We sell packaging and pick-and-place machines under our own name and have their motors made under contract.
For axes that must not drop at a power cut, we need a 400 W AC servo motor with a holding brake and an absolute encoder.

1. Volume: 20,000 a year.
2. Rating: 1.27 N m at 3000 rpm continuously, 3.82 N m peak, 5000 rpm at most. Our drive supplies three-phase 200 V, 2.8 A continuous and 8.5 A peak.
3. Heat: it holds the continuous rating on a bare aluminium plate of 250 x 250 x 6 mm, in still air of 0 to 40 °C. The winding stays within class B, 130 °C.
4. Mounting: 60 mm square flange, pilot 50 h7 and 3 mm high, four 5.5 mm holes on a 70 mm circle. M5 cap screws go in from the motor's side with a straight key.
5. Shaft: 14 h6, ending 30 mm from the mounting face, with a 5 x 5 x 20 key and an M5 thread in its end.
6. Room: at most 185 mm behind the mounting face. The body stays within the 60 mm square, except for the lead exits and a label on one side.
7. Mass: at most 2.5 kg with leads and connectors.
8. Shaft load: 245 N across, 25 mm in front of the mounting face, together with 74 N pushing in.
9. Brake: holds at least 1.27 N m without power. It releases on 24 V less 10 %, and takes at most 10 W.
10. Encoder: 16 bits a turn. The drive gives 5 V, an RS-485 pair and a 3.6 V cell that must keep the turn count; draw at most 40 µA from the cell.
11. Two leads, each at least 250 mm long, ending in M23 connectors: six poles for power, 17 places with six pins fitted for the encoder.
12. Protection: IP55, except where the shaft comes out.
13. Cost: 120 US dollars or less at the factory gate.

## Design

**What the loads ask for**

- The magnets reach a diameter of 26 mm over a 48 mm stack. The mean shear in the air gap is then 1.27 / (2π × 0.013² × 0.048) = 25 kPa at rated torque and 75 kPa at peak. That calls for rare-earth magnets and a full slot.
- The side load acts 34.5 mm ahead of the front bearing's middle, and the bearings stand 122 mm apart. The front one carries 245 × 156.5 / 122 = 314 N, the rear one 69 N.
- The brake has to hold rated torque inside the same 60 mm square.

**Sections in a row, and where the rear bearing goes**

From the front come flange, motor frame, centre plate, brake housing and encoder cover. Four M4 tie bolts clamp the first four together. The body ends 164 mm behind the mounting face.

| Choice | Alternative at the brief's limits | Chosen |
|---|---|---|
| Rear bearing | In the centre plate: the code disc hangs about 59 mm behind it | Behind the brake: 18 mm |
| Brake faces | One: 0.92 N m, too little | Two: 1.85 N m |
| Stator | One-piece ring: all wire passes a slot mouth of 1.8 mm | Twelve segments, wound in the open |
| Frame | Die-cast: 1° of draft over 75.5 mm takes 1.3 mm from a 3 mm wall | Extruded, no draft |
| Flange, plate, housing, cover | Milled from bar: the housing's bore alone turns 79 cm³ into chips | Die-cast, then machined at faces, fits and threads |

The last row follows from the cost aim: at 20,000 a year the dies are shared by many parts.

A round groove of 4.75 mm radius runs along each corner, centred on the mounting hole. An M5 head, 8.5 mm across, passes with 0.5 mm all round, and so does a straight key.

**Torque from a 48 mm stack**

There are eight poles and twelve teeth. Each tooth carries 212 turns of 0.29 mm wire, 6.8 ohm. Four coils in parallel make a phase of 1.7 ohm. At 2.8 A and 120 °C the copper loses 3 × 2.8² × 1.7 × 1.39 = 56 W, so heat is the tight limit. The stator is therefore shrunk into the frame, 0.10 to 0.13 mm tight, and potted.

I estimate 1.4 N m at 2.8 A and 3.9 N m at 8.5 A. With 0.5 N m per ampere, the unloaded line voltage at 5000 rpm is 0.5 × 524 / √3 = 151 V, below the drive's 200 V.

Sixteen crescent magnets lie in two rows, offset by 7.5° against cogging. At 5000 rpm each 3.5 g magnet pulls outwards with about 11 N; adhesive and glass tape hold it.

**Shaft and bearings**

A 6202 stands in front and a 6001 behind, with catalogue dynamic ratings of about 7.6 and 5.1 kN. The rear one locates the shaft, because the brake's clearances and the encoder's gap depend on it. The front one slides, under a wave washer of 68 to 108 N.

Bending at the front bearing is 245 × 34.5 / 331 mm³ = 26 MPa. The circlip's groove sees 245 × 29 / 287 mm³ = 25 MPa; even tripled by its sharp corners, that is low for C45. Inward thrust plus preload is at most 182 N. It reaches the housing through the encoder base's three M2 screws, at about 29 MPa.

**A brake that holds when power fails**

Six springs of 23.5 N press an armature on a friction disc, and the disc on a fixed plate. With friction 0.35 and a mean radius of 18.7 mm, the torque is 2 × 0.35 × 141 × 0.0187 = 1.85 N m. The disc slides on a toothed hub. Three spacers set the 0.14 mm gap and take the armature's torque. They, the disc and the armature are held to close thicknesses, so that the gap stays between 0.10 and 0.18 mm.

The coil has 76 ohm: 24² / 76 = 7.6 W.

**Encoder behind the bearing**

A glass disc runs 1 mm from its lamp and 1 mm from its detector. Two dowels place the board. Only a sleeping controller and two magnetic turn sensors hang on the cell, which keeps its draw to an estimated 20 µA. Detector, lamp and transceiver run from the 5 V. Controller, turn sensors and transceiver are not in the model yet.

**Materials and processes**

| Pieces | Material | Process, and what it asks |
|---|---|---|
| Flange, centre plate, housing, cover, bearing cap | A380 | Die-cast; draft, fits machined afterwards |
| Frame | 6063-T6 | Extruded with its bolt holes, then bored |
| Laminations | M400-50A, 0.5 mm | Stamped; varnish bonds the stack |
| Shaft | C45 | Turned, milled, ground seats |
| Rotor core, magnet body, spacers | 11SMnPb30 | Turned, the magnet body from annealed bar |
| Balance rings | Brass | Turned |
| Brake hub | Sintered steel | Pressed with its teeth, bore ground |
| Armature, fixed plate | DC01 | Stamped, ground flat, zinc-plated |
| Friction disc | Phenolic compound | Hot-pressed, faced |
| Encoder base, disc hub | 6061-T6 | Turned, then drilled or milled |
| Insulators, bobbin, dust ring, lead blocks | PBT-GF30 | Injection moulded; even walls |
| Gaskets, bushes | Fluorocarbon rubber (FKM) | Cover gasket die-cut, the rest moulded |
| Slot liners, label | Polyester | Die-cut |
| Tie bolts | 23MnB4 | Headed, thread rolled |
| Brake springs | Spring steel | Coiled, ends closed |
| Connection board, encoder board | FR4 | Etched, soldered |

Bearings, magnets, keys, plugs, code disc, lamp, detector, small screws and M23 connectors are bought. Phase and brake plugs are specified for 125 °C, which their suppliers have to confirm.

**Leads and sealing**

The power lead carries three phases, earth and the brake pair. All six cores drop through a slot in the frame. The phases end in a keyed plug on the connection board, and the brake pair goes on through the centre plate to a socket of its own. The earth core ends on an unpainted pad of the centre plate, and two spring pins bond frame, flange and housing to it. The encoder lead's six cores are soldered to pads on the encoder board. On each lead a crimped flange, shut in by its block, takes pull and twist.

Gaskets seal the cover and both blocks, and liquid sealant closes the spigots. At the shaft there is only a 0.5 mm gap, with the front bearing's contact seals behind it.

**Order of assembly, and service**

1. Wind the segments, close the ring, solder on the connection board, shrink on the frame and pot.
2. Build the rotor, put it through the flange from the front, then fit wave washer and cap.
3. Lower the stator over the rotor. Wire the power lead while the frame's rear is open.
4. Fit centre plate, earth lug and brake hub, then the housing with its finished brake, and the tie bolts.
5. Fit rear bearing, encoder base, disc and board, and store the encoder's zero through probes on the board's pads.
6. Pass the encoder lead through its block, the cover and their gaskets, and solder its cores to the board. Then seat gaskets, cover and block.

Two screws free the encoder lead's block, and four more the cover. Reaching the brake means unsoldering the encoder lead, taking the encoder off, drawing off the rear bearing and fitting a new one, and setting the encoder's zero again. The potted winding cannot be repaired.

**Check against the brief**

- Volume: not shown yet. The processes suit 20,000 a year, but capacity, also for 240,000 wound teeth, has to be planned.
- Rated and peak torque: to be tested. The peak estimate has only 2 % in hand. If it falls short, the stack has to grow into the 21 mm of length still free.
- 5000 rpm: to be tested under load.
- Heat: to be tested. I estimate 120 to 125 °C in the winding and 129 °C at its hottest spot, so class B has almost nothing to spare; a longer stack is the remedy here too. The frame, at about 108 °C, is also near the limit of ordinary nitrile, so gaskets, bushes and grommet are of FKM, which stands about 200 °C. The encoder board, at about 102 °C, is above the 85 °C usual for a small JST plug, so its lead is soldered on. Detector, lamp and chips have to be specified in a 125 °C grade as well.
- Safe to touch: missed. A frame this hot burns a hand at a touch, so before release the machine needs an open mesh guard, well clear of the motor and its plate so that air still reaches them. It cannot sit on the motor, whose body must stay within the 60 mm square. Its mesh, distance and fixing have to be worked out on the buyer's machine, and the heat test must be passed with it fitted. The model does not have this guard. The label warns of the hot surface.
- Flange, pilot, screw access and shaft end: met, to the sizes given.
- Length: met, 164 of 185 mm. Section: met, 60 mm square with label and both lead exits on top.
- Mass: met, 2.2 of 2.5 kg.
- Shaft load: met, about 75 MPa at the circlip's groove, where C45 bears some 250 MPa in rotating bending, and 314 N on the front bearing. With up to 108 N of preload that equals about 390 N: (7600 / 390)³ million turns, or some 41,000 h at 3000 rpm. The rear one takes 69 N across and up to 182 N along, equal to about 330 N: (5100 / 330)³ million turns, or some 20,000 h at 3000 rpm by fatigue. The life of grease and nitrile seals near 108 °C is to be tested, in both bearings.
- Brake torque: met at 1.85 N m, against 1.27, if the lining's friction is at least 0.35. Power: met, 7.6 W at 20 °C and 8.2 W at 0 °C, against 10 W.
- Brake release at 21.6 V: to be tested hot. I estimate 245 N at the widest new gap, but only 150 N at a worn 0.27 mm, against 141 N of springs. The magnet's bar is ordered annealed, because hard-drawn bar would lower the usable gap to about 0.25 mm. The test also has to fix the gap at which the brake is renewed.
- Encoder: 16 bits met by the disc and detector bought; cell draw to be tested. The board stores no charge, so the cell is changed with the drive on, and an unplugged axis must be homed again.
- Leads: met, about 280 and 315 mm where 250 is the least, with the M23 connectors asked for.
- IP55 except at the shaft: to be tested.
- Cost: not costed. Parts, dies and labour have to be priced against the 120 dollars before release.

design.py (build123d, millimetres) builds the pieces and their assembly, and ends with product, the parts list, where each made piece names the folder of its shop programs. Its other words: bodies: what moves as one, the first standing still; joins: how the copies of a body hold; joints: a tree, each at 0 in the pose drawn; after: joints that move first; stops: copies that meet at the end of a range; springs: their two ends; cables: drawn only; order: each copy with the way it comes from, and how far; show: about six seconds of the product at work; stands: false if it is held, hung or bolted down; mounted: what a wall, door or bench holds; carries: the load of its use; yearly: how many are made in a year; spec: the ratings, loads, sizes and flows of such a product; drives: what moves each axis; tools: tool points with their payload; tolerances: datums, sizes and fits that matter, by piece. Part 1 of 3:

FILE: design.py
"""AC servo motor, 400 W, 200 V, 60 mm flange, with a 24 V holding brake and a 16-bit absolute encoder.

Pieces round the shaft are built about their own Z, which points to the rear of the motor; their Y points up.
A station is a distance behind the mounting face.
"""
import functools
import math

from build123d import *


# ---------------------------------------------------------------- the body
SIZE, FLAT, EDGE_R, GROOVE_R = 60, 40, 2, 4.75  # a groove along each corner lets an M5 cap screw reach the flange
FRAME_AT, PLATE_AT, HOUSING_AT, HOUSING_END, BODY_END = 12.5, 88, 93, 131, 164
GASKET, SQUEEZED = 1, 0.8  # squeezed a fifth by the screws' torque
COVER_AT = HOUSING_END + SQUEEZED
FRAME_L, PLATE_L, HOUSING_L, COVER_L = PLATE_AT - FRAME_AT, HOUSING_AT - PLATE_AT, HOUSING_END - HOUSING_AT, BODY_END - COVER_AT
BORE, FRONT_BORE = 54, 53  # the step between them is the stator's stop
SPIGOT_PLAY, SPIGOT_L, SPIGOT_BORE = 0.03, 2, 50  # the spigots go together with liquid sealant
SPIGOT_D, FRONT_SPIGOT_D = BORE - SPIGOT_PLAY, FRONT_BORE - SPIGOT_PLAY
DRAFT, HOUSING_DRAFT, COVER_DRAFT, CORE_DRAFT = 1, 0.5, 0.8, 1.5
LEAD_IN = 0.3
EAR_X, EAR_Y = 16, 26  # tie bolts and cover screws stand in two opposed pinwheels
COVER_SCREWS = [(EAR_X, EAR_Y), (-EAR_Y, EAR_X), (-EAR_X, -EAR_Y), (EAR_Y, -EAR_X)]
TIE_BOLTS = [(-x, y) for x, y in COVER_SCREWS]
DOWEL, DOWEL_D, DOWEL_DEPTH = COVER_SCREWS[0], 3, 7  # spring pins clock flange, frame, plate and housing, and bite into their bare holes to bond them
FRONT_DOWEL_L, REAR_DOWEL_L = 12, 16
CLEAR = {2: 2.4, 3: 3.4, 4: 4.3}
PITCH = {2: 0.4, 3: 0.5, 4: 0.7, 5: 0.8}


def polar(r, angle):
    return r * math.cos(math.radians(angle)), r * math.sin(math.radians(angle))


def circle_of(r, count, start=0):
    return [polar(r, start + 360 * k / count) for k in range(count)]


# ---------------------------------------------------------------- front flange: pilot 50 h7, four holes for M5 on a 70 circle
EAR, FLANGE_R, BOLT_CIRCLE, MOUNT_HOLE = 6, 4, 70, 5.5
MOUNT_HOLES = circle_of(BOLT_CIRCLE / 2, 4, 45)
PILOT_D, PILOT_L, PILOT_BORE = 50, 3, 47.5
CAP_AT, CAP_D, BOSS_D, BOSS_AT, CROWN_D, CROWN_AT, SHAFT_HOLE = 0.5, 47.2, 36, -1.5, 30, -2, 16  # the black cap inside the pilot
CAP_SCREWS, CAP_THREAD, CAP_T, CAP_WALL, CAP_BORE = circle_of(20.75, 3, 90), 5.5, 1.5, 2, 27
RECESS_AT = CAP_AT + CAP_T  # the cap seats here, on liquid sealant
FRONT_BEARING, FRONT_BEARING_AT = (15, 35, 11, 21.4), 4  # 6202-2RS: bore, outside, width, inner ring. It slides in its seat
WAVE, WAVE_T, WAVE_ID, WAVE_OD, WAVES = FRONT_BEARING_AT - RECESS_AT, 0.45, 27.5, 34.5, 3  # preloads both bearings: 68 to 108 N over the lengths' limits
SEAT_END = FRONT_BEARING_AT + FRONT_BEARING[2]
FLOAT, LIP_D, LIP_T = 0.5, 31, 1  # a lip stops the rotor at assembly; in service the lengths stray by 0.3 and heat takes 0.1
LIP_AT = SEAT_END + FLOAT
FRONT_BOSS_END = LIP_AT + LIP_T
POCKET_R, POCKET_W, POCKET_SPAN, POCKET_AT, EAR_POCKET = 22.5, 4.6, 97, 5.5, 4.3
TIE_THREAD = 8

# ---------------------------------------------------------------- stator: twelve tongued and grooved segments
TEETH, STATOR_AT, STACK, SHEET = 12, 24, 48, 0.5
SHEETS = round(STACK / SHEET)
STATOR_D, STATOR_BORE = 54.1, 27  # shrunk into the frame with retaining compound: 0.10 to 0.13 tight, and still 0.045 at 110 C
TOOTH_W, SHOE_W, SLOT_FROM, SLOT_TO, SLOT_R = 4.2, 5.2, 14.6, 23.6, 0.4  # with the magnets at 100 C: 1.4 N m at 2.8 A, 3.9 N m at 8.5 A
TONGUE_AT, TONGUE_R, PEG_AT, PEG_HOLE, PEG_D, PEG_L = 25.7, 0.6, 25.2, 1.5, 1.38, 1.4
LINER_T, LINER_LAP, FLAP_GAP, FLAP_ENDS = 0.2, 0.8, 0.05, (15.1, 17.3)  # the long flap ends at the first radius, the short one under it at the second
LINER_L = STACK + 2 * LINER_LAP  # it laps over the insulators, so that no edge of the stack lies bare
SADDLE_W, SADDLE_H = TOOTH_W - 0.1, LINER_LAP + LINER_T + TOOTH_W / 2
CHEEK_H, INNER_CHEEK, OUTER_CHEEK = 7, (0.9, 6), (1.6, 11)  # cheeks: thickness, width
FOOT_TO, FOOT_W, FOOT_H = 26.2, 5, 1.2
COIL_FROM, COIL_TO, COIL_TAPER, COIL_EDGE = SLOT_FROM + LINER_T, SLOT_TO - LINER_T, 17, 0.25  # 212 turns of 0.29 wire, laid in layers: 6.8 ohm
TERMINALS = [(SLOT_TO + OUTER_CHEEK[0] / 2, side * 2.2) for side in (1, -1)]  # a coil's start and finish are wrapped on these two pins
TERMINAL_D, TERMINAL_L, TERMINAL_FROM, TERMINAL_SEAT, TERMINAL_HOLE = 0.8, 7.5, 1.5, 0.79, 1  # a pin holds by its knurled root, so its seat is hardly strained
TERMINAL_NOTCH_W, TERMINAL_NOTCH_AT, COIL_END_D, COIL_END_L = 6.8, 5, 1.4, 1.2
LINK_AT, LINK_D, LINK_BORE, BOARD_T = STATOR_AT + STACK + CHEEK_H, 52, 19, 1.6
TAB_ANGLE, TAB_W, TAB_TO, TAB_PLAY = 240, 2.8, 28.2, 0.1  # the board's tab clocks the stator in a groove of the frame
PHASE_AT, PHASE_TURN = polar(18, -19), 9  # the phase socket's middle pin; its pins stand between two coils, 1 mm and more clear of them
PHASE_PITCH, PHASE_HOLE, PHASE_PEG_AT, PHASE_PEG_D, PHASE_BODY_AT = 3, 1.02, 4.32, 3, 3.97  # Molex Micro-Fit 3.0, 43650-0300
PHASE_PLUG = dict(socket=(12.65, 9.9, 4.4), plug=(9.85, 14, 2.8), deep=7)  # wide, long, high; and how far the plug goes in
LATCH_W, LATCH_L, LATCH_T, LATCH_TOP = 3.4, 11, 1.2, 7  # the mated plug's latch stands so high over the board

# ---------------------------------------------------------------- rotor
SHAFT_D, SHAFT_OUT, SHOULDER_AT = 14, 30, -3  # shaft end 14 h6 x 30
KEY_W, KEY_L, KEY_DEPTH, KEY_ANGLE, KEY_TIGHT = 5, 20, 3, 270, 0.02  # DIN 6885 key 5 x 5; the shaft's keyways are P9
END_THREAD, STUB_THREAD = (5, 8), (3, 7)  # size, depth
CLIP_GROOVE, CLIP_W, CLIP_T, CLIP_D = 14.3, 1.1, 1, 19  # DIN 471 circlip 15
COLLAR_D, CORE_BORE, HUB_BORE, PRESS, SLIP, EASED = 19, 16, 14.5, 0.03, 0.02, 0.2
CORE_D, RING_D, RING_BORE, RING_L = 21, 25, 15.99, 3  # brass grows more than the shaft, so the rings are tighter
POLES, SKEW, ROTOR_D, MAGNET_EDGE, MAGNET_SPAN, TAPE = 8, 7.5, 26, 1.8, 43, 0.1
REAR_BEARING, REAR_BEARING_AT = (12, 28, 8, 17.1), 127.5  # 6001-2RS. It locates the shaft, next to brake and encoder
ABUTMENT_D, ABUTMENT_EDGE, RELIEF_D, RELIEF = 14, 0.1, 24, 0.5  # what bears on one of its rings keeps clear of the other
DISC_HUB_AT = REAR_BEARING_AT + REAR_BEARING[2]
STUB_D, STUB_L = 7.99, 7.5
STUB_KEY_W, STUB_KEY_L, STUB_KEY_DEPTH, STUB_KEY_AT = 2, 6, 1.2, DISC_HUB_AT + STUB_L / 2  # DIN 6885 key 2 x 2

# ---------------------------------------------------------------- centre plate and brake
WEB_FROM, WEB_TO, WEB_HOLE = 1, 3.5, 18
EARTH_ANGLE = 330  # its boss stands clear of the phase plug's latch
EARTH, EARTH_BOSS, EARTH_FROM, EARTH_PAD = polar(19, EARTH_ANGLE), 7, -1, 4  # the earth lug's pad is faced, and stays free of paint
LUG_T, TOOTH_WASHER, EARTH_WASHER = 0.8, (3.2, 6, 0.4), (3.2, 7, 0.5)  # washers: bore, outside, thickness
WIRE_WAY, WIRE_WAY_D, GROMMET_BORE, GROMMET_D, GROMMET_RIM = polar(19, 90), 6, 4, 8.5, 1.2
BRAKE_PLUG, BRAKE_PLUG_R, BRAKE_PLUG_ANGLE = dict(socket=(6.4, 12, 4.2), plug=(5, 10, 2.6), deep=6), 18.5, 195
BRAKE_FLOOR, BRAKE_D, BRAKE_L, BRAKE_BORE, BRAKE_EDGE, REGISTER_D, REGISTER_L = REAR_BEARING_AT, 52.96, 21, 15, 0.5, 53, 3
GROOVE_ID, GROOVE_OD, GROOVE_DEPTH, WIRE_SLOT = 25, 41, 17.5, 4
BRAKE_GAP, ARMATURE_T, FRICTION_T, FIXED_T, BRAKE_PLATE_D, FIXED_BORE = 0.14, 4, 3, 2, 52, 27
ARMATURE_BORE = 16  # clears the hub's seat on the shaft wherever the armature lies on its spacers
HUB_RECESS_D, HUB_RECESS = 26, 1  # in the armature: the hub ends 0.86 from its floor, and the lengths between them stray by 0.3
BRAKE_AT = BRAKE_FLOOR - BRAKE_L
ARMATURE_AT = BRAKE_AT - BRAKE_GAP - ARMATURE_T
FRICTION_AT = ARMATURE_AT - FRICTION_T
FIXED_AT = FRICTION_AT - FIXED_T
BRAKE_CIRCLE, POST_ANGLE, WIRE_FLAT = 23.5, 30, 24
BRAKE_POSTS, BRAKE_SPRINGS = circle_of(BRAKE_CIRCLE, 3, POST_ANGLE), circle_of(BRAKE_CIRCLE, 6)
SPACER_D, SPACER_BORE, SPACER_L, SPACER_EDGE, NOTCH_W, BRAKE_THREAD = 5, 3.2, BRAKE_AT - FRICTION_AT, 0.15, 5.25, 8
SPRING_D, SPRING_WIRE, SPRING_COILS, SPRING_FREE, SPRING_POCKET, SPRING_DEPTH = 4, 0.7, 8, 12.9, 4.2, 10  # 23.5 N each
FRICTION_D, LINING_ID, LINING_STEP = 40.8, 34, 0.2  # a lining with a friction of 0.35 or more: 1.85 N m
HUB_AT, HUB_L, HUB_TEETH, HUB_ROOT, HUB_TIP, HUB_TOOTH, HUB_PLAY = 94.5, 8, 18, 10.5, 12, (2.3, 1.3), 0.1
TOOTH_LEAD, TOOTH_LAND = 0.4, 0.1  # the teeth of hub and disc are bevelled on the ends that meet
HUB_KEY_W, HUB_KEY_L, HUB_KEY_DEPTH, HUB_KEYWAY_TO, HUB_KEYWAY_R = 3, 6, 1.8, 8.8, 0.3  # DIN 6885 key 3 x 3
BOBBIN_L, BOBBIN_WALL, BOBBIN_PLAY = GROOVE_DEPTH - 0.5, 0.9, 0.1
TIE_L, TIE_SHANK, TIE_HEAD, TIE_HEAD_H, TIE_KEY, TIE_SOCKET, TIE_THREADED, TIE_SINK = 121.5, 3.55, 5.8, 3.5, 3, 2, 14, (6.2, 4)
COVER_THREAD = 9

# ---------------------------------------------------------------- encoder
REAR_BOSS_D, REAR_BOSS_END = 38, 138
BASE_AT = REAR_BOSS_END + 0.25  # the base bears on the outer ring of even the narrowest bearing, and never seats on the boss
BASE_D, BASE_T, BASE_BORE, BASE_STEP, BASE_SPIGOT = 49, 3.5, 16.6, 0.8, BASE_AT - DISC_HUB_AT
BASE_SCREWS, BASE_THREAD, BOARD_SCREWS = circle_of(16.5, 3, POST_ANGLE), 6.5, circle_of(21.5, 3, POST_ANGLE)
BOARD_PINS, BOARD_PIN_D, BOARD_PIN_L, BOARD_PIN_HOLE = [polar(22.2, angle) for angle in (0, 195)], 2, 18, 2.05  # dowels put the detector on its tracks
DUST_AT, DUST_L, DUST_ID, DUST_WALL, DUST_POST = BASE_AT + BASE_T, 11, 38.25, 1.6, 5
TRACK_R, LAMP_ANGLE, LAMP_D, LAMP_L, LAMP_FROM, LAMP_ARM = 13.5, 330, 4.7, 4, 3, 2
DISC_AT, DISC_D, DISC_BORE, DISC_T = DUST_AT + 8, 34, 12, 1
DISC_PLAY = 0.1  # the disc is nudged true under a microscope while the shaft turns, and then bonded with UV adhesive
DISC_HUB_D, DISC_HUB_RIM, DISC_HUB_WEB = 16, 18, (8, 10)
DISC_KEYWAY_TO, DISC_KEYWAY_L = 6, 7.2
TURN_MAGNET = (6, 10, 2)  # bore, outside, thickness; two sensors on the board count its turns
BOARD_AT, BOARD_D, BOARD_FLAT, BOARD_HOLE = DUST_AT + DUST_L, 49, 21.5, 2.2
LAMP_PADS, LAMP_HOLE = [polar(22.6, LAMP_ANGLE + turn) for turn in (-3.5, 3.5)], 0.8
DETECTOR = (5, 7, 1)
CORE_PADS, CORE_ARCH = (12.5, 9.5), 3  # the signal lead's cores are soldered to two staggered rows of pads: the board's 102 C is too hot for a small plug
NOSE_AT = 0.6  # from a socket's underside to its plug

# ---------------------------------------------------------------- encoder cover, lead blocks, label
COVER_WALL, COVER_EDGE, NOTCH_DEPTH, NOTCH_R = 2, 0.8, 6, 3.5
GASKET_BORE = 53
BLOCK_EDGE = 0.5
BLOCK_WALL = 1.5
POWER_AT, POWER_L, POWER_W, POWER_H, POWER_EAVES, POWER_ROOF = 72, 23, 21.5, 12.2, 9.7, 12
POWER_STEP_AT, POWER_STEP_H, POWER_LEAD_H, POWER_LEAD_D = 13.5, 7.7, 5.4, 7
POWER_SCREWS, HEAD_POCKET = [(-7.5, 14), (7.5, 14)], 4.6  # both blocks' screws go through the wall, and their thread lock seals them
POWER_HOLE_AT, POWER_HOLE, COLLAR_WALL, POWER_COLLAR, SIGNAL_COLLAR = 82, (10, 5.6), 0.8, 2.9, 5
POWER_GASKET, BEAD_W, BEAD_H, POWER_FOOT, RIB = 0.9, 0.7, 0.2, 3.8, 1.2  # the block stands on two feet, and squeezes the gasket's bead by 27 %
SIGNAL_L, SIGNAL_W, SIGNAL_PAD, SIGNAL_H, SIGNAL_SEAT, SIGNAL_LEAD_D = 11, 24, 33, 6.7, 5, 6
SIGNAL_AT = COVER_AT + SIGNAL_L / 2
SIGNAL_SCREWS, SIGNAL_SLOT = [(-9, 0), (9, 0)], (12, 6.5)  # the lead's six cores pass through the slot
BUSH_WALL, BUSH_SQUEEZE, BUSH_RIM, BUSH_RIM_T = 0.7, 0.2, 1.4, 1
POWER_FERRULE, SIGNAL_FERRULE, FERRULE_T, FERRULE_L, FERRULE_PLAY = (13, 10.2, 9), (10.6, 8.5, 8.4), 1, 4.1, 0.1  # flange wide and high, barrel
LABEL_AT, LABEL_W, LABEL_L, LABEL_T = 40.5, 34, 22, 0.1

PLUG_D, PLUG_THREAD, PLUG_MOUTH, PLUG_BORE, PLUG_FLATS, NUT_THREAD, NUT_GRIP = 26, 23, 20.5, 18, 24, 22, 8
THREAD_GROOVES = (2.5, 5, 8)
O_RING, INSERT_AT, INSERT_L, SEAL_D, SEAL_L, SEAL_SQUEEZE = (21, 2), 15, 14, 17, 7, 0.9
POWER_PLUG = dict(ring=12, body=14.5, grooves=(), seam=34.5, length=59, flats=(19, 29), lead=POWER_LEAD_D, pin=2, mouth=(-33, -65), heading=24.5, roll=58)
SIGNAL_PLUG = dict(ring=13, body=15, grooves=(17.5,), seam=39, length=57.5, flats=(21.5, 32.5), lead=SIGNAL_LEAD_D, pin=1, mouth=(50, -62), heading=96, roll=25)
POWER_PINS = [(0, 0), *circle_of(5.5, 5, 90)]  # earth in the middle
SIGNAL_CAVITIES = [*circle_of(6.5, 11, 180), *circle_of(3.3, 5, 180), (0, 0)]
SIGNAL_PINS = [SIGNAL_CAVITIES[k] for k in (0, 1, 2, 8, 9, 10)]
WRAP_T, WRAP_FROM, WRAP_TIP, BAND_AT, BAND_CORD = 0.15, 3.5, 5, (15.5, 17.2), 1.5


# ================================================================ shared sketches
def outline(points, plane=Plane.XY):
    """A polygon; a point (u, v, "C", size) is chamfered, and (u, v, "R", size) is rounded."""
    with BuildSketch(plane) as sketch:
        Polygon(*[point[:2] for point in points], align=None)
        for u, v, *corner in points:
            if corner:
                (fillet if corner[0] == "R" else chamfer)(sketch.vertices().sort_by_distance((u, v, 0))[0], corner[1])
    return sketch.sketch


def half_section(points):
    """The (radius, z) outline of a round piece."""
    return outline(points, Plane.XZ)


def sleeve(inner, outer, length, chamfer_size=LEAD_IN):
    """The outline of a plain ring with its four edges broken."""
    return [(d / 2, z, "C", chamfer_size) for d, z in ((inner, 0), (outer, 0), (outer, length), (inner, length))]


def annulus(inner, outer, z=0):
    with BuildSketch(Plane.XY.offset(z)) as sketch:
        Circle(outer / 2)
        Circle(inner / 2, mode=Mode.SUBTRACT)
    return sketch.sketch


def circles(places, d, plane=Plane.XY):
    with BuildSketch(plane) as sketch:
        with Locations(*places):
            Circle(d / 2)
    return sketch.sketch


def body_section(z=0, inset=0, edge=EDGE_R):
    """The square body with a groove along each corner."""
    with BuildSketch(Plane.XY.offset(z)) as sketch:
        Rectangle(SIZE - 2 * inset, FLAT - 2 * inset)
        Rectangle(FLAT - 2 * inset, SIZE - 2 * inset)
        fillet(sketch.vertices().filter_by(lambda v: abs(abs(v.X) - abs(v.Y)) < 0.01), GROOVE_R + inset)
        if edge:
            fillet(sketch.vertices().filter_by(lambda v: max(abs(v.X), abs(v.Y)) > SIZE / 2 - inset - 0.01), edge)
    return sketch.sketch


def drill_depth(size, thread):
    """The full-diameter depth of the hole under a blind thread."""
    return thread + 3 * PITCH[size]


def tapped(size, thread, places, z, way):
    """Blind tapped holes that start at z and run along way (1 or -1), each ending in its drill's point."""
    r, deep = (size - PITCH[size]) / 2, drill_depth(size, thread)
    steps = [(0, 0), (size / 2, 0), (size / 2, thread), (r, thread), (r, deep), (0, deep + r * math.tan(math.radians(20)))]
    with BuildPart() as hole:
        revolve(half_section([(radius, z + way * depth) for radius, depth in steps]), Axis.Z)
    return [hole.part.moved(Location(place)) for place in places]


def dowel_hole(z, way):
    """The blind hole for a spring pin."""
    r = DOWEL_D / 2
    with BuildPart() as hole:
        revolve(half_section([(0, z), (r, z), (r, z + way * DOWEL_DEPTH), (0, z + way * (DOWEL_DEPTH + r * math.tan(math.radians(20))))]), Axis.Z)
    return hole.part.moved(Location(DOWEL))


def tab(play=0):
    """The connection board's tab; with play, the frame's groove."""
    with BuildSketch() as sketch:
        with PolarLocations(TAB_TO + 3 * play, 1, TAB_ANGLE):
            RectangleRounded(5, TAB_W + 2 * play, 0.5, align=(Align.MAX, Align.CENTER))
    return sketch.sketch


def top_plane(height, z):
    """A plane on top of the body: its X runs across the motor, its Y to the front."""
    return Plane((0, height, z), x_dir=(1, 0, 0), z_dir=(0, 1, 0))


# ================================================================ the body
FLANGE_PILOT = [(PILOT_D / 2, -PILOT_L, "C", LEAD_IN), (PILOT_D / 2, 0)]
FLANGE_BORE = [(PILOT_BORE / 2, -PILOT_L), (PILOT_BORE / 2, RECESS_AT), (FRONT_BEARING[1] / 2, RECESS_AT, "C", 0.5), (FRONT_BEARING[1] / 2, LIP_AT),
               (LIP_D / 2, LIP_AT), (LIP_D / 2, FRONT_BOSS_END)]
FLANGE_SPIGOT = [(FRONT_SPIGOT_D / 2, FRAME_AT + SPIGOT_L, "C", LEAD_IN), (FRONT_SPIGOT_D / 2, FRAME_AT)]
FLANGE_BOSS = [(POCKET_R - POCKET_W / 2 - 0.3, FRONT_BOSS_END, "R", 0.8), (POCKET_R - POCKET_W / 2 - 0.1, FRAME_AT + SPIGOT_L)]


def make_front_flange():
    with BuildPart() as flange:
        with BuildSketch():
            RectangleRounded(SIZE, SIZE, FLANGE_R)
        extrude(amount=EAR, taper=DRAFT)
        extrude(body_section(), FRAME_AT, taper=DRAFT)
        revolve(half_section([(0, -PILOT_L), *FLANGE_PILOT, (0, 0)]), Axis.Z)
        revolve(half_section([(0, FRONT_BOSS_END), *FLANGE_BOSS, *FLANGE_SPIGOT, (0, FRAME_AT)]), Axis.Z)
        revolve(half_section([(0, -PILOT_L), *FLANGE_BORE, (0, FRONT_BOSS_END)]), Axis.Z, mode=Mode.SUBTRACT)
        for middle in (30, 150, 270):  # cored pockets between the screw ribs
            with BuildSketch(Plane.XY.offset(FRAME_AT + SPIGOT_L)):
                with BuildLine(mode=Mode.PRIVATE) as centre_line:
                    CenterArc((0, 0), POCKET_R, middle - POCKET_SPAN / 2, POCKET_SPAN)
                SlotArc(centre_line.edge(), POCKET_W)
            extrude(amount=FRAME_AT + SPIGOT_L - POCKET_AT, dir=(0, 0, -1), taper=3, mode=Mode.SUBTRACT)
        extrude(circles(COVER_SCREWS[1:], EAR_POCKET, Plane.XY.offset(FRAME_AT)), POCKET_AT - FRAME_AT, taper=3, mode=Mode.SUBTRACT)
        fillet(flange.edges().filter_by_position(Axis.Z, POCKET_AT - 0.01, POCKET_AT + 0.01), 0.8)
        extrude(circles(MOUNT_HOLES, MOUNT_HOLE), EAR, mode=Mode.SUBTRACT)
        add(tapped(2, CAP_THREAD, CAP_SCREWS, RECESS_AT, 1), mode=Mode.SUBTRACT)
        add(tapped(4, TIE_THREAD, TIE_BOLTS, FRAME_AT, -1), mode=Mode.SUBTRACT)
        add(dowel_hole(FRAME_AT, -1), mode=Mode.SUBTRACT)
    return flange.part


STATOR_STOP = STATOR_AT - FRAME_AT
FRAME_BORE = [(0, 0), (FRONT_BORE / 2 + LEAD_IN, 0), (FRONT_BORE / 2, LEAD_IN), (FRONT_BORE / 2, STATOR_STOP), (BORE / 2, STATOR_STOP),
              (BORE / 2, FRAME_L - LEAD_IN), (BORE / 2 + LEAD_IN, FRAME_L), (0, FRAME_L)]


def make_frame():
    with BuildPart() as frame:
        extrude(body_section(), FRAME_L)
        revolve(half_section(FRAME_BORE), Axis.Z, mode=Mode.SUBTRACT)
        extrude(circles(TIE_BOLTS, CLEAR[4]), FRAME_L, mode=Mode.SUBTRACT)
        extrude(tab(TAB_PLAY), FRAME_L, mode=Mode.SUBTRACT)
        add([dowel_hole(0, 1), dowel_hole(FRAME_L, -1)], mode=Mode.SUBTRACT)
        with BuildSketch(top_plane(SIZE / 2, POWER_HOLE_AT - FRAME_AT)):
            SlotOverall(*POWER_HOLE)
        extrude(amount=-SIZE / 4, mode=Mode.SUBTRACT)
        extrude(circles([(x, -y) for x, y in POWER_SCREWS], 2, top_plane(SIZE / 2, POWER_AT - FRAME_AT)), -SIZE / 4, mode=Mode.SUBTRACT)
    return frame.part


PLATE_SPIGOTS = [(0, -SPIGOT_L), (SPIGOT_D / 2, -SPIGOT_L, "C", LEAD_IN), (SPIGOT_D / 2, PLATE_L + SPIGOT_L, "C", LEAD_IN), (0, PLATE_L + SPIGOT_L)]


def make_centre_plate():
    """Closes the motor and keeps the brake's dust out of it."""
    with BuildPart() as plate:
        extrude(body_section(), PLATE_L, taper=DRAFT)
        revolve(half_section(PLATE_SPIGOTS), Axis.Z)
        for mouth, floor in ((-SPIGOT_L, WEB_FROM), (PLATE_L + SPIGOT_L, WEB_TO)):
            revolve(half_section([(0, mouth), (SPIGOT_BORE / 2, mouth), (SPIGOT_BORE / 2 - 0.4, floor, "R", 1), (0, floor)]), Axis.Z, mode=Mode.SUBTRACT)
        for root, end in ((WEB_FROM, EARTH_FROM), (WEB_TO, EARTH_PAD)):
            extrude(circles([EARTH], EARTH_BOSS, Plane.XY.offset(root)), end - root, taper=5)
        extrude(circles([(0, 0)], WEB_HOLE), PLATE_L, mode=Mode.SUBTRACT)
        extrude(circles([WIRE_WAY], WIRE_WAY_D), PLATE_L, mode=Mode.SUBTRACT)
        extrude(circles([EARTH], 3), PLATE_L, both=True, mode=Mode.SUBTRACT)
        extrude(circles([DOWEL], DOWEL_D), PLATE_L, mode=Mode.SUBTRACT)
        extrude(circles(TIE_BOLTS, CLEAR[4]), PLATE_L, mode=Mode.SUBTRACT)
    return plate.part


def make_grommet():
    """Lines the hole for the earth core and the brake's pair."""
    bore, neck, rim, web = GROMMET_BORE / 2, WIRE_WAY_D / 2, GROMMET_D / 2, WEB_TO - WEB_FROM
    with BuildPart() as grommet:
        revolve(half_section([(bore, -GROMMET_RIM), (rim, -GROMMET_RIM, "R", 0.8), (rim, 0), (neck, 0), (neck, web), (rim, web), (rim, web + GROMMET_RIM, "R", 0.8), (bore, web + GROMMET_RIM)]), Axis.Z)
    return grommet.part


FLOOR, BOSS_END = BRAKE_FLOOR - HOUSING_AT, REAR_BOSS_END - HOUSING_AT
HOUSING_BORE = [(0, 0), (BORE / 2 + LEAD_IN, 0), (BORE / 2, LEAD_IN), (BORE / 2, FLOOR - REGISTER_L - 1), (REGISTER_D / 2, FLOOR - REGISTER_L),
                (REGISTER_D / 2, FLOOR), (REAR_BEARING[1] / 2, FLOOR, "C", LEAD_IN), (REAR_BEARING[1] / 2, BOSS_END - 0.5), (REAR_BEARING[1] / 2 + 0.5, BOSS_END), (0, BOSS_END)]


def make_brake_housing():
    """Holds the brake on its rear wall."""
    with BuildPart() as housing:
        extrude(body_section(HOUSING_L), -HOUSING_L, taper=HOUSING_DRAFT)
        extrude(circles([(0, 0)], REAR_BOSS_D, Plane.XY.offset(HOUSING_L)), BOSS_END - HOUSING_L)
        revolve(half_section(HOUSING_BORE), Axis.Z, mode=Mode.SUBTRACT)
        extrude(circles(TIE_BOLTS, CLEAR[4]), HOUSING_L, mode=Mode.SUBTRACT)
        extrude(circles(TIE_BOLTS, TIE_SINK[0], Plane.XY.offset(HOUSING_L)), -TIE_SINK[1], mode=Mode.SUBTRACT)
        extrude(circles(BRAKE_POSTS, CLEAR[3], Plane.XY.offset(FLOOR)), HOUSING_L - FLOOR, mode=Mode.SUBTRACT)
        add(tapped(3, COVER_THREAD, COVER_SCREWS, HOUSING_L, -1), mode=Mode.SUBTRACT)
        add(tapped(2, BASE_THREAD, BASE_SCREWS, BOSS_END, -1), mode=Mode.SUBTRACT)
        add(dowel_hole(0, 1), mode=Mode.SUBTRACT)
    return housing.part


def screw_corners(z, radius):
    """The four corners that the cover's screws take."""
    with BuildSketch(Plane.XY.offset(z)) as sketch:
        with PolarLocations(0, 4):
            with Locations((EAR_X - radius, EAR_Y - radius)):
                RectangleRounded(FLAT / 3, FLAT / 3, radius, align=Align.MIN)
    return sketch.sketch


def cover_room(z, wall, boss):
    """The cover's inside at z: a wall all round, and a boss of that radius at each screw."""
    with BuildSketch(Plane.XY.offset(z)) as sketch:
        add(body_section(0, wall, edge=0))
        add(screw_corners(0, boss), mode=Mode.SUBTRACT)
        offset(amount=-1.5)
        offset(amount=1.5)
    return sketch.sketch


PAD = [(-SIGNAL_W / 2 - 0.3, 0), (-SIGNAL_W / 2, -SIGNAL_L, "R", 1.5), (SIGNAL_W / 2, -SIGNAL_L, "R", 1.5), (SIGNAL_W / 2 + 0.3, 0)]  # under the signal lead's block


def make_encoder_cover(drilled=True):
    ledge = COVER_L - NOTCH_DEPTH - COVER_WALL
    with BuildPart() as cover:
        extrude(body_section(), COVER_L, taper=COVER_DRAFT)
        fillet(cover.faces().sort_by(Axis.Z)[-1].edges(), COVER_EDGE)
        extrude(screw_corners(COVER_L, NOTCH_R + 0.2), -NOTCH_DEPTH, taper=2, mode=Mode.SUBTRACT)
        extrude(outline(PAD, top_plane(SIZE / 2 - 1, 0)), SIGNAL_PAD - SIZE / 2 + 1, dir=(0, 1, 0))
        extrude(cover_room(0, COVER_WALL, NOTCH_R), ledge, taper=CORE_DRAFT, mode=Mode.SUBTRACT)
        extrude(cover_room(ledge, COVER_WALL + 1, NOTCH_R + COVER_WALL + 0.2), NOTCH_DEPTH, taper=3, mode=Mode.SUBTRACT)
        fillet(cover.edges().filter_by_position(Axis.Z, ledge + NOTCH_DEPTH - 0.01, ledge + NOTCH_DEPTH + 0.01), COVER_EDGE)
        if drilled:
            extrude(circles(COVER_SCREWS, CLEAR[3]), COVER_L, mode=Mode.SUBTRACT)
            with BuildSketch(top_plane(SIGNAL_PAD, SIGNAL_L / 2)):
                SlotOverall(*SIGNAL_SLOT)
            extrude(amount=-SIZE / 4, mode=Mode.SUBTRACT)
            extrude(circles(SIGNAL_SCREWS, 2, top_plane(SIGNAL_PAD, SIGNAL_L / 2)), -SIZE / 4, mode=Mode.SUBTRACT)
    return cover.part


def make_cover_gasket():
    with BuildPart() as gasket:
        with BuildSketch():
            add(body_section())
            Circle(GASKET_BORE / 2, mode=Mode.SUBTRACT)
            with Locations(*COVER_SCREWS):
                Circle(CLEAR[3] / 2, mode=Mode.SUBTRACT)
        extrude(amount=GASKET)
    return gasket.part


TIE_PROFILE = [(0, -TIE_L), (2, -TIE_L, "C", 0.4), (2, TIE_THREADED - TIE_L), (TIE_SHANK / 2, TIE_THREADED - TIE_L), (TIE_SHANK / 2, 0, "R", 0.2),
               (TIE_HEAD / 2, 0), (TIE_HEAD / 2, TIE_HEAD_H, "R", 0.4), (0, TIE_HEAD_H)]


def make_tie_bolt():
    """M4 through bolt with a small socket head; the shank keeps the size that the thread is rolled from."""
    with BuildPart() as bolt:
        revolve(half_section(TIE_PROFILE), Axis.Z)
        with BuildSketch(Plane.XY.offset(TIE_HEAD_H)):
            RegularPolygon(TIE_KEY / 2, 6, major_radius=False)
        extrude(amount=-TIE_SOCKET, mode=Mode.SUBTRACT)
    return bolt.part


def make_spring_pin(length):
    """ISO 8752, as it sits in its holes."""
    r, wall = DOWEL_D / 2, 0.6
    with BuildPart() as pin:
        revolve(half_section([(r - wall, 0), (r, 0, "C", 0.4), (r, length, "C", 0.4), (r - wall, length)]), Axis.Z)
        Box(r, 0.15, length, align=(Align.MIN, Align.CENTER, Align.MIN), mode=Mode.SUBTRACT)
    return pin.part


def make_bearing_cap():
    """Backs the front bearing's wave washer and closes the pilot, with a narrow gap round the shaft."""
    boss, crown, inside = BOSS_AT - CAP_AT, CROWN_AT - CAP_AT, CROWN_AT - CAP_AT + CAP_WALL
    with BuildPart() as cap:
        revolve(half_section([(SHAFT_HOLE / 2, crown), (CROWN_D / 2, crown), (CROWN_D / 2 + 0.5, boss), (BOSS_D / 2 - 0.2, boss, "R", 1), (BOSS_D / 2, 0, "R", 0.6), (CAP_D / 2 - 0.1, 0),
                              (CAP_D / 2, CAP_T), (CAP_BORE / 2, CAP_T), (CAP_BORE / 2 - 0.2, inside, "R", 1), (SHAFT_HOLE / 2, inside)]), Axis.Z)
        extrude(circles(CAP_SCREWS, CLEAR[2]), CAP_T, mode=Mode.SUBTRACT)
    return cap.part


def make_label():
    with BuildPart() as label:
        with BuildSketch():
            RectangleRounded(LABEL_W, LABEL_L, 1)
        extrude(amount=LABEL_T)
    return label.part


# ================================================================ lead blocks; their Z points up and their Y to the rear
BUSH_AT = BLOCK_WALL + 0.1  # the inner face of the power block's front wall, at the lead's height


def power_block_form(wall):
    """The power lead's block from outside, or with a wall its room."""
    w, roof, eaves, high = POWER_W / 2 - wall, POWER_ROOF / 2 - wall / 4, POWER_EAVES - wall / 2, POWER_H - wall
    step_at, step = POWER_STEP_AT - wall, POWER_STEP_H - wall
    with BuildPart() as form:
        with BuildSketch():
            with Locations((0, POWER_L / 2)):
                RectangleRounded(2 * w, POWER_L - 2 * wall, 1)
        extrude(amount=high, taper=DRAFT)
        extrude(outline([(-w, 0), (w, 0), (w, eaves), (roof, high), (-roof, high), (-w, eaves)], Plane.XZ), POWER_L, dir=(0, 1, 0), mode=Mode.INTERSECT)
        extrude(outline([(step_at, step), (POWER_L, step), (POWER_L, POWER_H), (step_at - 0.2, POWER_H)], Plane.YZ), POWER_W, both=True, mode=Mode.SUBTRACT)
        if wall:
            extrude(circles(POWER_SCREWS, HEAD_POCKET + 2), POWER_H, taper=-DRAFT, mode=Mode.SUBTRACT)
            with BuildSketch():  # a cross wall that presses the gasket's bead, and two ribs behind the ferrule's flange
                with Locations((0, POWER_SCREWS[0][1])):
                    Rectangle(2 * POWER_SCREWS[1][0], RIB)
                with Locations((0, BUSH_AT + BUSH_RIM_T + FERRULE_T + FERRULE_PLAY + RIB / 2)):
                    Rectangle(POWER_W, RIB - 0.2)
                    Rectangle(POWER_FERRULE[2] + 0.8, RIB, mode=Mode.SUBTRACT)
            extrude(amount=POWER_H, taper=-0.5, mode=Mode.SUBTRACT)
        else:
            fillet(form.edges().filter_by(lambda edge: edge.center().Z > eaves and edge.center().Y < step_at - 1), BLOCK_EDGE)
    return form.part


def make_power_block():
    with BuildPart() as block:
        add(power_block_form(0))
        add(power_block_form(BLOCK_WALL), mode=Mode.SUBTRACT)
        extrude(circles(POWER_SCREWS, HEAD_POCKET, Plane.XY.offset(POWER_STEP_H)), POWER_H, taper=-DRAFT, mode=Mode.SUBTRACT)
        extrude(circles(POWER_SCREWS, POWER_FOOT), -SQUEEZED, taper=DRAFT)
        extrude(circles(POWER_SCREWS, CLEAR[2], Plane.XY.offset(-SQUEEZED)), POWER_STEP_H + SQUEEZED, taper=0.5, mode=Mode.SUBTRACT)
        extrude(circles([(0, POWER_LEAD_H)], POWER_LEAD_D + 2 * BUSH_WALL, Plane.XZ), -2 * BLOCK_WALL, mode=Mode.SUBTRACT)
    return block.part


def bead_outline(grow):
    """The middle line of the power gasket's bead, grown by so much. It runs under the walls and in front of the screws, on the frame alone."""
    front, back = BLOCK_WALL / 2, POWER_SCREWS[0][1]
    with BuildSketch(Plane.XY.offset(POWER_GASKET)) as sketch:
        with Locations((0, front)):
            Rectangle(POWER_W - BLOCK_WALL, back - front, align=(Align.CENTER, Align.MIN))
        with Locations(*[(x + math.copysign(2, x), y) for x, y in POWER_SCREWS]):
            SlotCenterToCenter(4, POWER_FOOT + 1.2, mode=Mode.SUBTRACT)
        offset(amount=-BEAD_W)
        offset(amount=BEAD_W + grow)
    return sketch.sketch


def make_power_gasket():
    """Its collar lines the frame's slot, and its bead seals round that, clear of the body's seams."""
    slot = Plane((0, POWER_HOLE_AT - POWER_AT, 0))
    with BuildPart() as gasket:
        with BuildSketch():
            with Locations((0, POWER_L / 2)):
                RectangleRounded(POWER_W, POWER_L, 1)
        extrude(amount=POWER_GASKET)
        extrude(bead_outline(BEAD_W / 2), BEAD_H)
        extrude(bead_outline(-BEAD_W / 2), BEAD_H, mode=Mode.SUBTRACT)
        with BuildSketch(slot):
            SlotOverall(*POWER_HOLE)
        extrude(amount=-POWER_COLLAR)
        with BuildSketch(slot):
            SlotOverall(*[size - 2 * COLLAR_WALL for size in POWER_HOLE])
        extrude(amount=POWER_COLLAR, both=True, mode=Mode.SUBTRACT)
        extrude(circles(POWER_SCREWS, POWER_FOOT + 0.2), POWER_GASKET, mode=Mode.SUBTRACT)
    return gasket.part


def make_signal_block():
    with BuildPart() as block:
        with BuildSketch():
            RectangleRounded(SIGNAL_W, SIGNAL_L, 1.5)
        extrude(amount=SIGNAL_H, taper=DRAFT)
        fillet(block.faces().sort_by(Axis.Z)[-1].edges(), BLOCK_EDGE)
        with BuildSketch():
            RectangleRounded(SIGNAL_W - 2.4, SIGNAL_L - 2, 0.6)
            with Locations(*[(x + math.copysign(2, x), y) for x, y in SIGNAL_SCREWS]):
                SlotCenterToCenter(4, HEAD_POCKET, mode=Mode.SUBTRACT)
        extrude(amount=SIGNAL_SEAT - BLOCK_WALL, taper=0.5, mode=Mode.SUBTRACT)
        with BuildSketch(Plane.XY.offset(SIGNAL_SEAT - BLOCK_WALL)):
            RectangleRounded(SIGNAL_L, SIGNAL_L - 2.1, 1)
        extrude(amount=SIGNAL_H - SIGNAL_SEAT, taper=0.5, mode=Mode.SUBTRACT)
        with BuildSketch(Plane.XY.offset(SIGNAL_SEAT)):  # the heads lie in pockets that open to the ends
            with Locations(*[(x + math.copysign(2, x), y) for x, y in SIGNAL_SCREWS]):
                SlotCenterToCenter(4, HEAD_POCKET)
        extrude(amount=SIGNAL_H, taper=-DRAFT, mode=Mode.SUBTRACT)
        extrude(circles(SIGNAL_SCREWS, CLEAR[2]), SIGNAL_SEAT, taper=0.5, mode=Mode.SUBTRACT)
        extrude(circles([(0, 0)], SIGNAL_LEAD_D + 2 * BUSH_WALL), SIGNAL_H, mode=Mode.SUBTRACT)
    return block.part


def make_signal_gasket():
    """Its collar lines the cover's slot."""
    with BuildPart() as gasket:
        with BuildSketch():
            RectangleRounded(SIGNAL_W, SIGNAL_L, 1.5)
        extrude(amount=GASKET)
        with BuildSketch():
            SlotOverall(*SIGNAL_SLOT)
        extrude(amount=-SIGNAL_COLLAR)
        with BuildSketch():
            SlotOverall(*[size - 2 * COLLAR_WALL for size in SIGNAL_SLOT])
        extrude(amount=SIGNAL_COLLAR, both=True, mode=Mode.SUBTRACT)
        extrude(circles(SIGNAL_SCREWS, CLEAR[2]), GASKET, mode=Mode.SUBTRACT)
    return gasket.part


def lead_bush(lead):
    """Seals a lead in its block, with a rim on each side of the wall; z = 0 is the wall's inner face."""
    r, neck, rim = lead / 2, lead / 2 + BUSH_WALL + BUSH_SQUEEZE, lead / 2 + BUSH_RIM
    with BuildPart() as bush:
        revolve(half_section([(r, -BUSH_RIM_T), (rim, -BUSH_RIM_T), (rim, 0), (neck, 0), (neck, BLOCK_WALL), (rim, BLOCK_WALL),
                              (rim, BLOCK_WALL + BUSH_RIM_T, "C", 0.6), (r, BLOCK_WALL + BUSH_RIM_T)]), Axis.Z)
    return bush.part


def make_power_bush():
    return lead_bush(POWER_LEAD_D)


def make_signal_bush():
    return lead_bush(SIGNAL_LEAD_D)


def make_ferrule(lead, wide, high, barrel):
    """Crimped on the jacket behind the bush. Its flange is shut in by the block, and takes pull, push and twist."""
    with BuildPart() as ferrule:
        with BuildSketch():
            RectangleRounded(wide, high, 2)
        extrude(amount=-FERRULE_T)
        extrude(circles([(0, 0)], barrel), -FERRULE_L)
        extrude(circles([(0, 0)], lead), -FERRULE_L, mode=Mode.SUBTRACT)
    return ferrule.part


# ================================================================ stator; a tooth lies along X
def make_lamination():
    half = 180 / TEETH
    with BuildPart() as lamination:
        with BuildSketch():
            add(annulus(STATOR_BORE, STATOR_D))
            Polygon((0, 0), polar(SIZE, -half), polar(SIZE, half), align=None, mode=Mode.INTERSECT)
            for side in (1, -1):
                with Locations(((SLOT_FROM + SLOT_TO) / 2, side * (TOOTH_W / 2 + 5))):
                    RectangleRounded(SLOT_TO - SLOT_FROM, 10, SLOT_R, mode=Mode.SUBTRACT)
                with Locations((SLOT_FROM, side * (SHOE_W / 2 + 2))):
                    Rectangle(6, 4, mode=Mode.SUBTRACT)
            with Locations(polar(TONGUE_AT, half)):
                Circle(TONGUE_R)
            with Locations(polar(TONGUE_AT, -half)):
                Circle(TONGUE_R, mode=Mode.SUBTRACT)
            with Locations((PEG_AT, 0)):
                Circle(PEG_HOLE / 2, mode=Mode.SUBTRACT)
        extrude(amount=SHEET)
    return lamination.part


@functools.cache
def make_insulator():
    """Caps one end of a segment: a round saddle for the wire between two cheeks, seats for two terminal pins, and a peg for the stack's hole."""
    with BuildPart() as insulator:
        with BuildSketch(Plane.YZ.offset(SLOT_FROM - 0.2)):
            SlotOverall(2 * SADDLE_H, SADDLE_W, rotation=90)
            split(bisect_by=Plane.XZ, keep=Keep.BOTTOM)
        extrude(amount=SLOT_TO - SLOT_FROM + 0.4)
        with BuildSketch():
            with Locations((SLOT_FROM - INNER_CHEEK[0] / 2, 0)):
                Rectangle(*INNER_CHEEK)
            with Locations((SLOT_TO + OUTER_CHEEK[0] / 2, 0)):
                Rectangle(*OUTER_CHEEK)
        extrude(amount=CHEEK_H, taper=0.5)
        with BuildSketch():
            with Locations((SLOT_TO + 0.5, 0)):
                Rectangle(FOOT_TO - SLOT_TO - 0.5, FOOT_W, align=(Align.MIN, Align.CENTER))
        extrude(amount=FOOT_H, taper=DRAFT)
        with BuildSketch(Plane.XY.offset(TERMINAL_NOTCH_AT)):
            with Locations((TERMINALS[0][0], 0)):
                Rectangle(2 * OUTER_CHEEK[0], TERMINAL_NOTCH_W)
        extrude(amount=CHEEK_H, taper=-DRAFT, mode=Mode.SUBTRACT)
        extrude(circles(TERMINALS, TERMINAL_SEAT, Plane.XY.offset(TERMINAL_FROM)), CHEEK_H, mode=Mode.SUBTRACT)
        with Locations((PEG_AT, 0, 0)):
            Cylinder(PEG_D / 2, PEG_L, align=(Align.CENTER, Align.CENTER, Align.MAX))
        chamfer(insulator.faces().sort_by(Axis.Z)[0].edges(), 0.2)
    return insulator.part


def make_terminal_pin():
    with BuildPart() as pin:
        extrude(circles([(0, 0)], TERMINAL_D), TERMINAL_L)
        chamfer(pin.edges().filter_by(GeomType.CIRCLE), 0.2)
    return pin.part


def slot_middle(x, inside):
    """A point so far inside the middle of the slot, where the next segment begins."""
    half = math.radians(180 / TEETH)
    return x, x * math.tan(half) - inside / math.cos(half)


LINER_NEAR, LINER_FAR, LINER_BACK = SLOT_FROM + LINER_T / 2, SLOT_TO - LINER_T / 2, TOOTH_W / 2 + LINER_T / 2
LONG_FLAP, SHORT_FLAP = FLAP_GAP + LINER_T / 2, FLAP_GAP + 1.6 * LINER_T
LINER_LINE = [slot_middle(FLAP_ENDS[1], SHORT_FLAP), slot_middle(LINER_NEAR, SHORT_FLAP), (LINER_NEAR, LINER_BACK),
              (LINER_FAR, LINER_BACK), slot_middle(LINER_FAR, LONG_FLAP), slot_middle(FLAP_ENDS[0], LONG_FLAP)]  # the middle of the film


def make_slot_liner():
    """Lies against one flank of a tooth. After winding its two flaps are folded over each other, so that the film shuts the coil in."""
    with BuildPart() as liner:
        with BuildSketch():
            with BuildLine():
                FilletPolyline(*LINER_LINE, radius=SLOT_R - LINER_T / 2)
            trace(line_width=LINER_T)
        extrude(amount=LINER_L / 2, both=True, dir=(0, 0, 1))
    return liner.part


COIL_PEAK = slot_middle(COIL_TO, FLAP_GAP + LINER_T)[1]


@functools.cache
def make_coil():
    """The winding of one tooth as a solid, with its two ends wrapped for the terminal pins; z = 0 is the stack's front face."""
    bore, low = TOOTH_W / 2 + LINER_T, COIL_PEAK - (COIL_TO - COIL_FROM) * math.tan(math.radians(COIL_TAPER))
    corners = [(COIL_FROM, bore), (COIL_TO, bore), (COIL_TO, COIL_PEAK), (COIL_FROM, low)]
    wrap_at = STACK + TERMINAL_NOTCH_AT + 0.2
    with BuildPart() as coil:
        turns = outline([(*corner, "C", COIL_EDGE) for corner in corners], Plane.XY.offset(STACK + LINER_LAP))
        extrude(turns, LINER_L / 2, dir=(0, 0, -1))
        revolve(turns, Axis((0, 0, STACK + LINER_LAP), (1, 0, 0)), 90)
        mirror(about=Plane.XZ)
        mirror(about=Plane.XY.offset(STACK / 2))
        extrude(circles([(y, wrap_at + 0.4) for _, y in TERMINALS], 0.5, Plane.YZ.offset(TERMINALS[0][0])), -OUTER_CHEEK[0])
        extrude(circles(TERMINALS, COIL_END_D, Plane.XY.offset(wrap_at)), COIL_END_L)
        extrude(circles(TERMINALS, TERMINAL_D + 0.04, Plane.XY.offset(wrap_at)), COIL_END_L, mode=Mode.SUBTRACT)
    return coil.part


def potting(bore, coil_place, pins=()):
    """The resin round the end turns at one end of the stack. It is cast under vacuum, and also fills the slots"""
    with BuildPart() as resin:
        extrude(annulus(STATOR_BORE, bore), CHEEK_H)
        extrude(circles([(0, 0)], 2 * math.hypot(SLOT_TO, COIL_PEAK) + 0.8), LINER_LAP + 0.15, mode=Mode.SUBTRACT)
        with PolarLocations(0, TEETH):
            add(make_insulator(), mode=Mode.SUBTRACT)
            with Locations(coil_place):
                add(make_coil(), mode=Mode.SUBTRACT)
            for place in pins:
                with Locations(place):
                    Cylinder(TERMINAL_HOLE / 2, 2 * CHEEK_H, mode=Mode.SUBTRACT)
    return resin.part.solids().sort_by(SortBy.VOLUME)[-1]


def make_front_potting():
    return potting(FRONT_BORE, Location((0, 0, 0), (180, 0, 0)))


def make_rear_potting():
    return potting(BORE, Location((0, 0, -STACK)), TERMINALS)


PHASE_PINS = Location((*PHASE_AT, 0), (0, 0, PHASE_TURN))


def make_connection_board():
    """Drops over the terminal pins, joins the twelve coils in a star, four to a phase, and carries the phase socket."""
    with BuildPart() as board:
        with BuildSketch() as sketch:
            Circle(LINK_D / 2)
            add(tab())
            fillet(sketch.vertices().filter_by(lambda v: abs(math.hypot(v.X, v.Y) - LINK_D / 2) < 0.01 and v.Y < -1), 0.8)
            Circle(LINK_BORE / 2, mode=Mode.SUBTRACT)
            with PolarLocations(0, TEETH):
                with Locations(*TERMINALS):
                    Circle(TERMINAL_HOLE / 2, mode=Mode.SUBTRACT)
            with Locations(PHASE_PINS):
                with GridLocations(PHASE_PITCH, 0, 3, 1):
                    Circle(PHASE_HOLE / 2, mode=Mode.SUBTRACT)
                with Locations((0, PHASE_PEG_AT)):
                    Circle(PHASE_PEG_D / 2, mode=Mode.SUBTRACT)
        extrude(amount=BOARD_T)
    return board.part


# ================================================================ rotor; the shaft's z is the station
CORE_SEAT, HUB_SEAT = (STATOR_AT - RING_L, STATOR_AT + STACK + RING_L), (HUB_AT, HUB_AT + HUB_L + 1)
SHAFT_END = DISC_HUB_AT + STUB_L

SHAFT_STEPS = [  # diameter, from, to
    (SHAFT_D, -SHAFT_OUT, SHOULDER_AT), (FRONT_BEARING[0], SHOULDER_AT, SEAT_END), (COLLAR_D, SEAT_END, CORE_SEAT[0]),
    (CORE_BORE + PRESS, *CORE_SEAT), (CORE_BORE - EASED, CORE_SEAT[1], HUB_AT), (HUB_BORE - SLIP, *HUB_SEAT),
    (ABUTMENT_D, HUB_SEAT[1], REAR_BEARING_AT), (REAR_BEARING[0], REAR_BEARING_AT, DISC_HUB_AT - 0.3), (STUB_D, DISC_HUB_AT - 0.3, SHAFT_END)]


def stepped(steps):
    """The outline of a stepped shaft: each outer edge is chamfered, and a small step is a lead-in cone."""
    points = [(steps[0][0] / 2, steps[0][1], "C", 0.5)]
    for (d, _, z), (next_d, _, _) in zip(steps, steps[1:]):
        if abs(d - next_d) < 0.7:
            points += [(d / 2, z), (next_d / 2, z + 0.5)]
        else:
            edge = ABUTMENT_EDGE if z == REAR_BEARING_AT else LEAD_IN
            points += [(d / 2, z, "C", edge), (next_d / 2, z)] if d > next_d else [(d / 2, z), (next_d / 2, z, "C", edge)]
    return [*points, (steps[-1][0] / 2, steps[-1][2], "C", 0.5)]


def keyway_plane(radius, z):
    """Looks at the shaft from the side that has the keys; its X runs along the shaft."""
    return Plane((*polar(radius, KEY_ANGLE), z), x_dir=(0, 0, 1), z_dir=(*polar(1, KEY_ANGLE), 0))


HUB_KEYWAY, STUB_KEYWAY = keyway_plane(HUB_BORE / 2 - HUB_KEY_DEPTH, HUB_AT + HUB_L / 2), keyway_plane(STUB_D / 2 - STUB_KEY_DEPTH, STUB_KEY_AT)


def make_shaft():
    with BuildPart() as shaft:
        revolve(half_section([(0, -SHAFT_OUT), *stepped(SHAFT_STEPS), (0, SHAFT_END)]), Axis.Z)
        extrude(annulus(CLIP_GROOVE, COLLAR_D, FRONT_BEARING_AT), -CLIP_W, mode=Mode.SUBTRACT)
        with BuildSketch(keyway_plane(SHAFT_D / 2 - KEY_DEPTH, -SHAFT_OUT)):
            SlotOverall(2 * KEY_L, KEY_W - KEY_TIGHT)
        with BuildSketch(HUB_KEYWAY):
            SlotOverall(HUB_KEY_L, HUB_KEY_W - KEY_TIGHT)
        with BuildSketch(STUB_KEYWAY):
            SlotOverall(STUB_KEY_L, STUB_KEY_W - KEY_TIGHT)
        extrude(amount=KEY_W, mode=Mode.SUBTRACT)
        add(tapped(*END_THREAD, [(0, 0)], -SHAFT_OUT, 1), mode=Mode.SUBTRACT)
        add(tapped(*STUB_THREAD, [(0, 0)], SHAFT_END, -1), mode=Mode.SUBTRACT)
    return shaft.part


def make_key():
    """One round end; the square end is flush with the shaft's tip."""
    with BuildPart() as key:
        with BuildSketch():
            SlotOverall(2 * KEY_L, KEY_W)
            split(bisect_by=Plane.YZ)
        extrude(amount=KEY_W)
    return key.part


def make_round_key(width, length):
    with BuildPart() as key:
        with BuildSketch():
            SlotOverall(length, width)
        extrude(amount=width)
    return key.part


CORE_PROFILE, RING_PROFILE = sleeve(CORE_BORE, CORE_D, STACK), sleeve(RING_BORE, RING_D, RING_L)


def make_rotor_core():
    with BuildPart() as core:
        revolve(half_section(CORE_PROFILE), Axis.Z)
    return core.part


def make_balance_ring():
    with BuildPart() as ring:
        revolve(half_section(RING_PROFILE), Axis.Z)
    return ring.part


def make_magnet():
    """A crescent, thickest in the middle, for a sinusoidal field."""
    r, half = CORE_D / 2, MAGNET_SPAN / 2
    with BuildPart() as magnet:
        with BuildSketch():
            with BuildLine():
                ThreePointArc(polar(r, -half), (r, 0), polar(r, half))
                ThreePointArc(polar(r + MAGNET_EDGE, -half), (ROTOR_D / 2, 0), polar(r + MAGNET_EDGE, half))
                for side in (-half, half):
                    Line(polar(r, side), polar(r + MAGNET_EDGE, side))
            make_face()
        extrude(amount=STACK / 2)
    return magnet.part


def make_magnet_wrap():
    with BuildPart() as wrap:
        extrude(annulus(ROTOR_D, ROTOR_D + 2 * TAPE), STACK)
    return wrap.part


def make_inner_ring(bearing):
    bore, _, width, ring = bearing
    with BuildPart() as part:
        revolve(half_section([(bore / 2, 0, "C", LEAD_IN), (ring / 2, 0), (ring / 2, width), (bore / 2, width, "C", LEAD_IN)]), Axis.Z)
    return part.part


def make_outer_ring(bearing):
    _, outside, width, ring = bearing
    with BuildPart() as part:
        revolve(half_section([(ring / 2, 0), (outside / 2, 0, "C", LEAD_IN), (outside / 2, width, "C", LEAD_IN), (ring / 2, width)]), Axis.Z)
    return part.part


def make_circlip():
    with BuildPart() as clip:
        with BuildSketch():
            Circle(CLIP_D / 2 - 0.7)
            with Locations((0, -0.4)):
                Circle(CLIP_D / 2 - 0.4)
            with Locations((-2, CLIP_D / 2 - 0.6), (2, CLIP_D / 2 - 0.6)):
                Circle(1.6)
                Circle(0.8, mode=Mode.SUBTRACT)
            Circle(CLIP_GROOVE / 2, mode=Mode.SUBTRACT)
            Rectangle(1.2, CLIP_D, align=(Align.CENTER, Align.MIN), mode=Mode.SUBTRACT)
        extrude(amount=CLIP_T)
    return clip.part


def make_wave_washer():
    """At its fitted height."""
    rise, pitch = (WAVE - WAVE_T) / 2, 360 // WAVES
    with BuildPart() as washer:
        for crest in range(0, 360, pitch):
            for angle in range(crest, crest + pitch + 1, pitch // 10):
                radial = Plane((*polar((WAVE_ID + WAVE_OD) / 4, angle), WAVE / 2 + rise * math.cos(math.radians(WAVES * angle))), x_dir=(*polar(1, angle), 0), z_dir=(*polar(1, angle - 90), 0))
                with BuildSketch(radial):
                    Rectangle((WAVE_OD - WAVE_ID) / 2, WAVE_T)
            loft()
    return washer.part


# ================================================================ brake
BODY_RELIEF = [(RELIEF_D / 2, BRAKE_L), (RELIEF_D / 2 - RELIEF, BRAKE_L - RELIEF), (BRAKE_BORE / 2, BRAKE_L - RELIEF)]  # the back bears on the rear bearing's outer ring alone


def make_magnet_body():
    with BuildPart() as body:
        revolve(half_section([*sleeve(BRAKE_BORE, BRAKE_D, BRAKE_L, BRAKE_EDGE)[:3], *BODY_RELIEF]), Axis.Z)
        with BuildSketch():
            add(annulus(GROOVE_ID, GROOVE_OD))
            with Locations((0, GROOVE_OD / 2 - 1)):  # the way out for the coil's wires
                Rectangle(WIRE_SLOT, BRAKE_D / 2, align=(Align.CENTER, Align.MIN))
        extrude(amount=GROOVE_DEPTH, mode=Mode.SUBTRACT)
        extrude(circles(BRAKE_SPRINGS, SPRING_POCKET), SPRING_DEPTH, mode=Mode.SUBTRACT)
        extrude(circles(BRAKE_POSTS, 3 - PITCH[3]), BRAKE_L, mode=Mode.SUBTRACT)
        extrude(circles(BRAKE_POSTS, 3), BRAKE_THREAD, mode=Mode.SUBTRACT)
        extrude(circles(BRAKE_POSTS, 3, Plane.XY.offset(BRAKE_L)), -BRAKE_THREAD, mode=Mode.SUBTRACT)
    return body.part


BOBBIN_IN, BOBBIN_OUT = GROOVE_ID / 2 + BOBBIN_PLAY, GROOVE_OD / 2 - BOBBIN_PLAY
BOBBIN_CORE, BOBBIN_ROOT = BOBBIN_IN + BOBBIN_WALL + 0.1, BOBBIN_WALL + 0.2


def make_bobbin():
    with BuildPart() as bobbin:
        revolve(half_section([(BOBBIN_IN + 0.06, 0), (BOBBIN_OUT, 0), (BOBBIN_OUT, BOBBIN_WALL), (BOBBIN_CORE, BOBBIN_ROOT), (BOBBIN_CORE, BOBBIN_L - BOBBIN_ROOT),
                              (BOBBIN_OUT, BOBBIN_L - BOBBIN_WALL), (BOBBIN_OUT, BOBBIN_L), (BOBBIN_IN + 0.06, BOBBIN_L), (BOBBIN_IN, BOBBIN_L / 2)]), Axis.Z)
    return bobbin.part
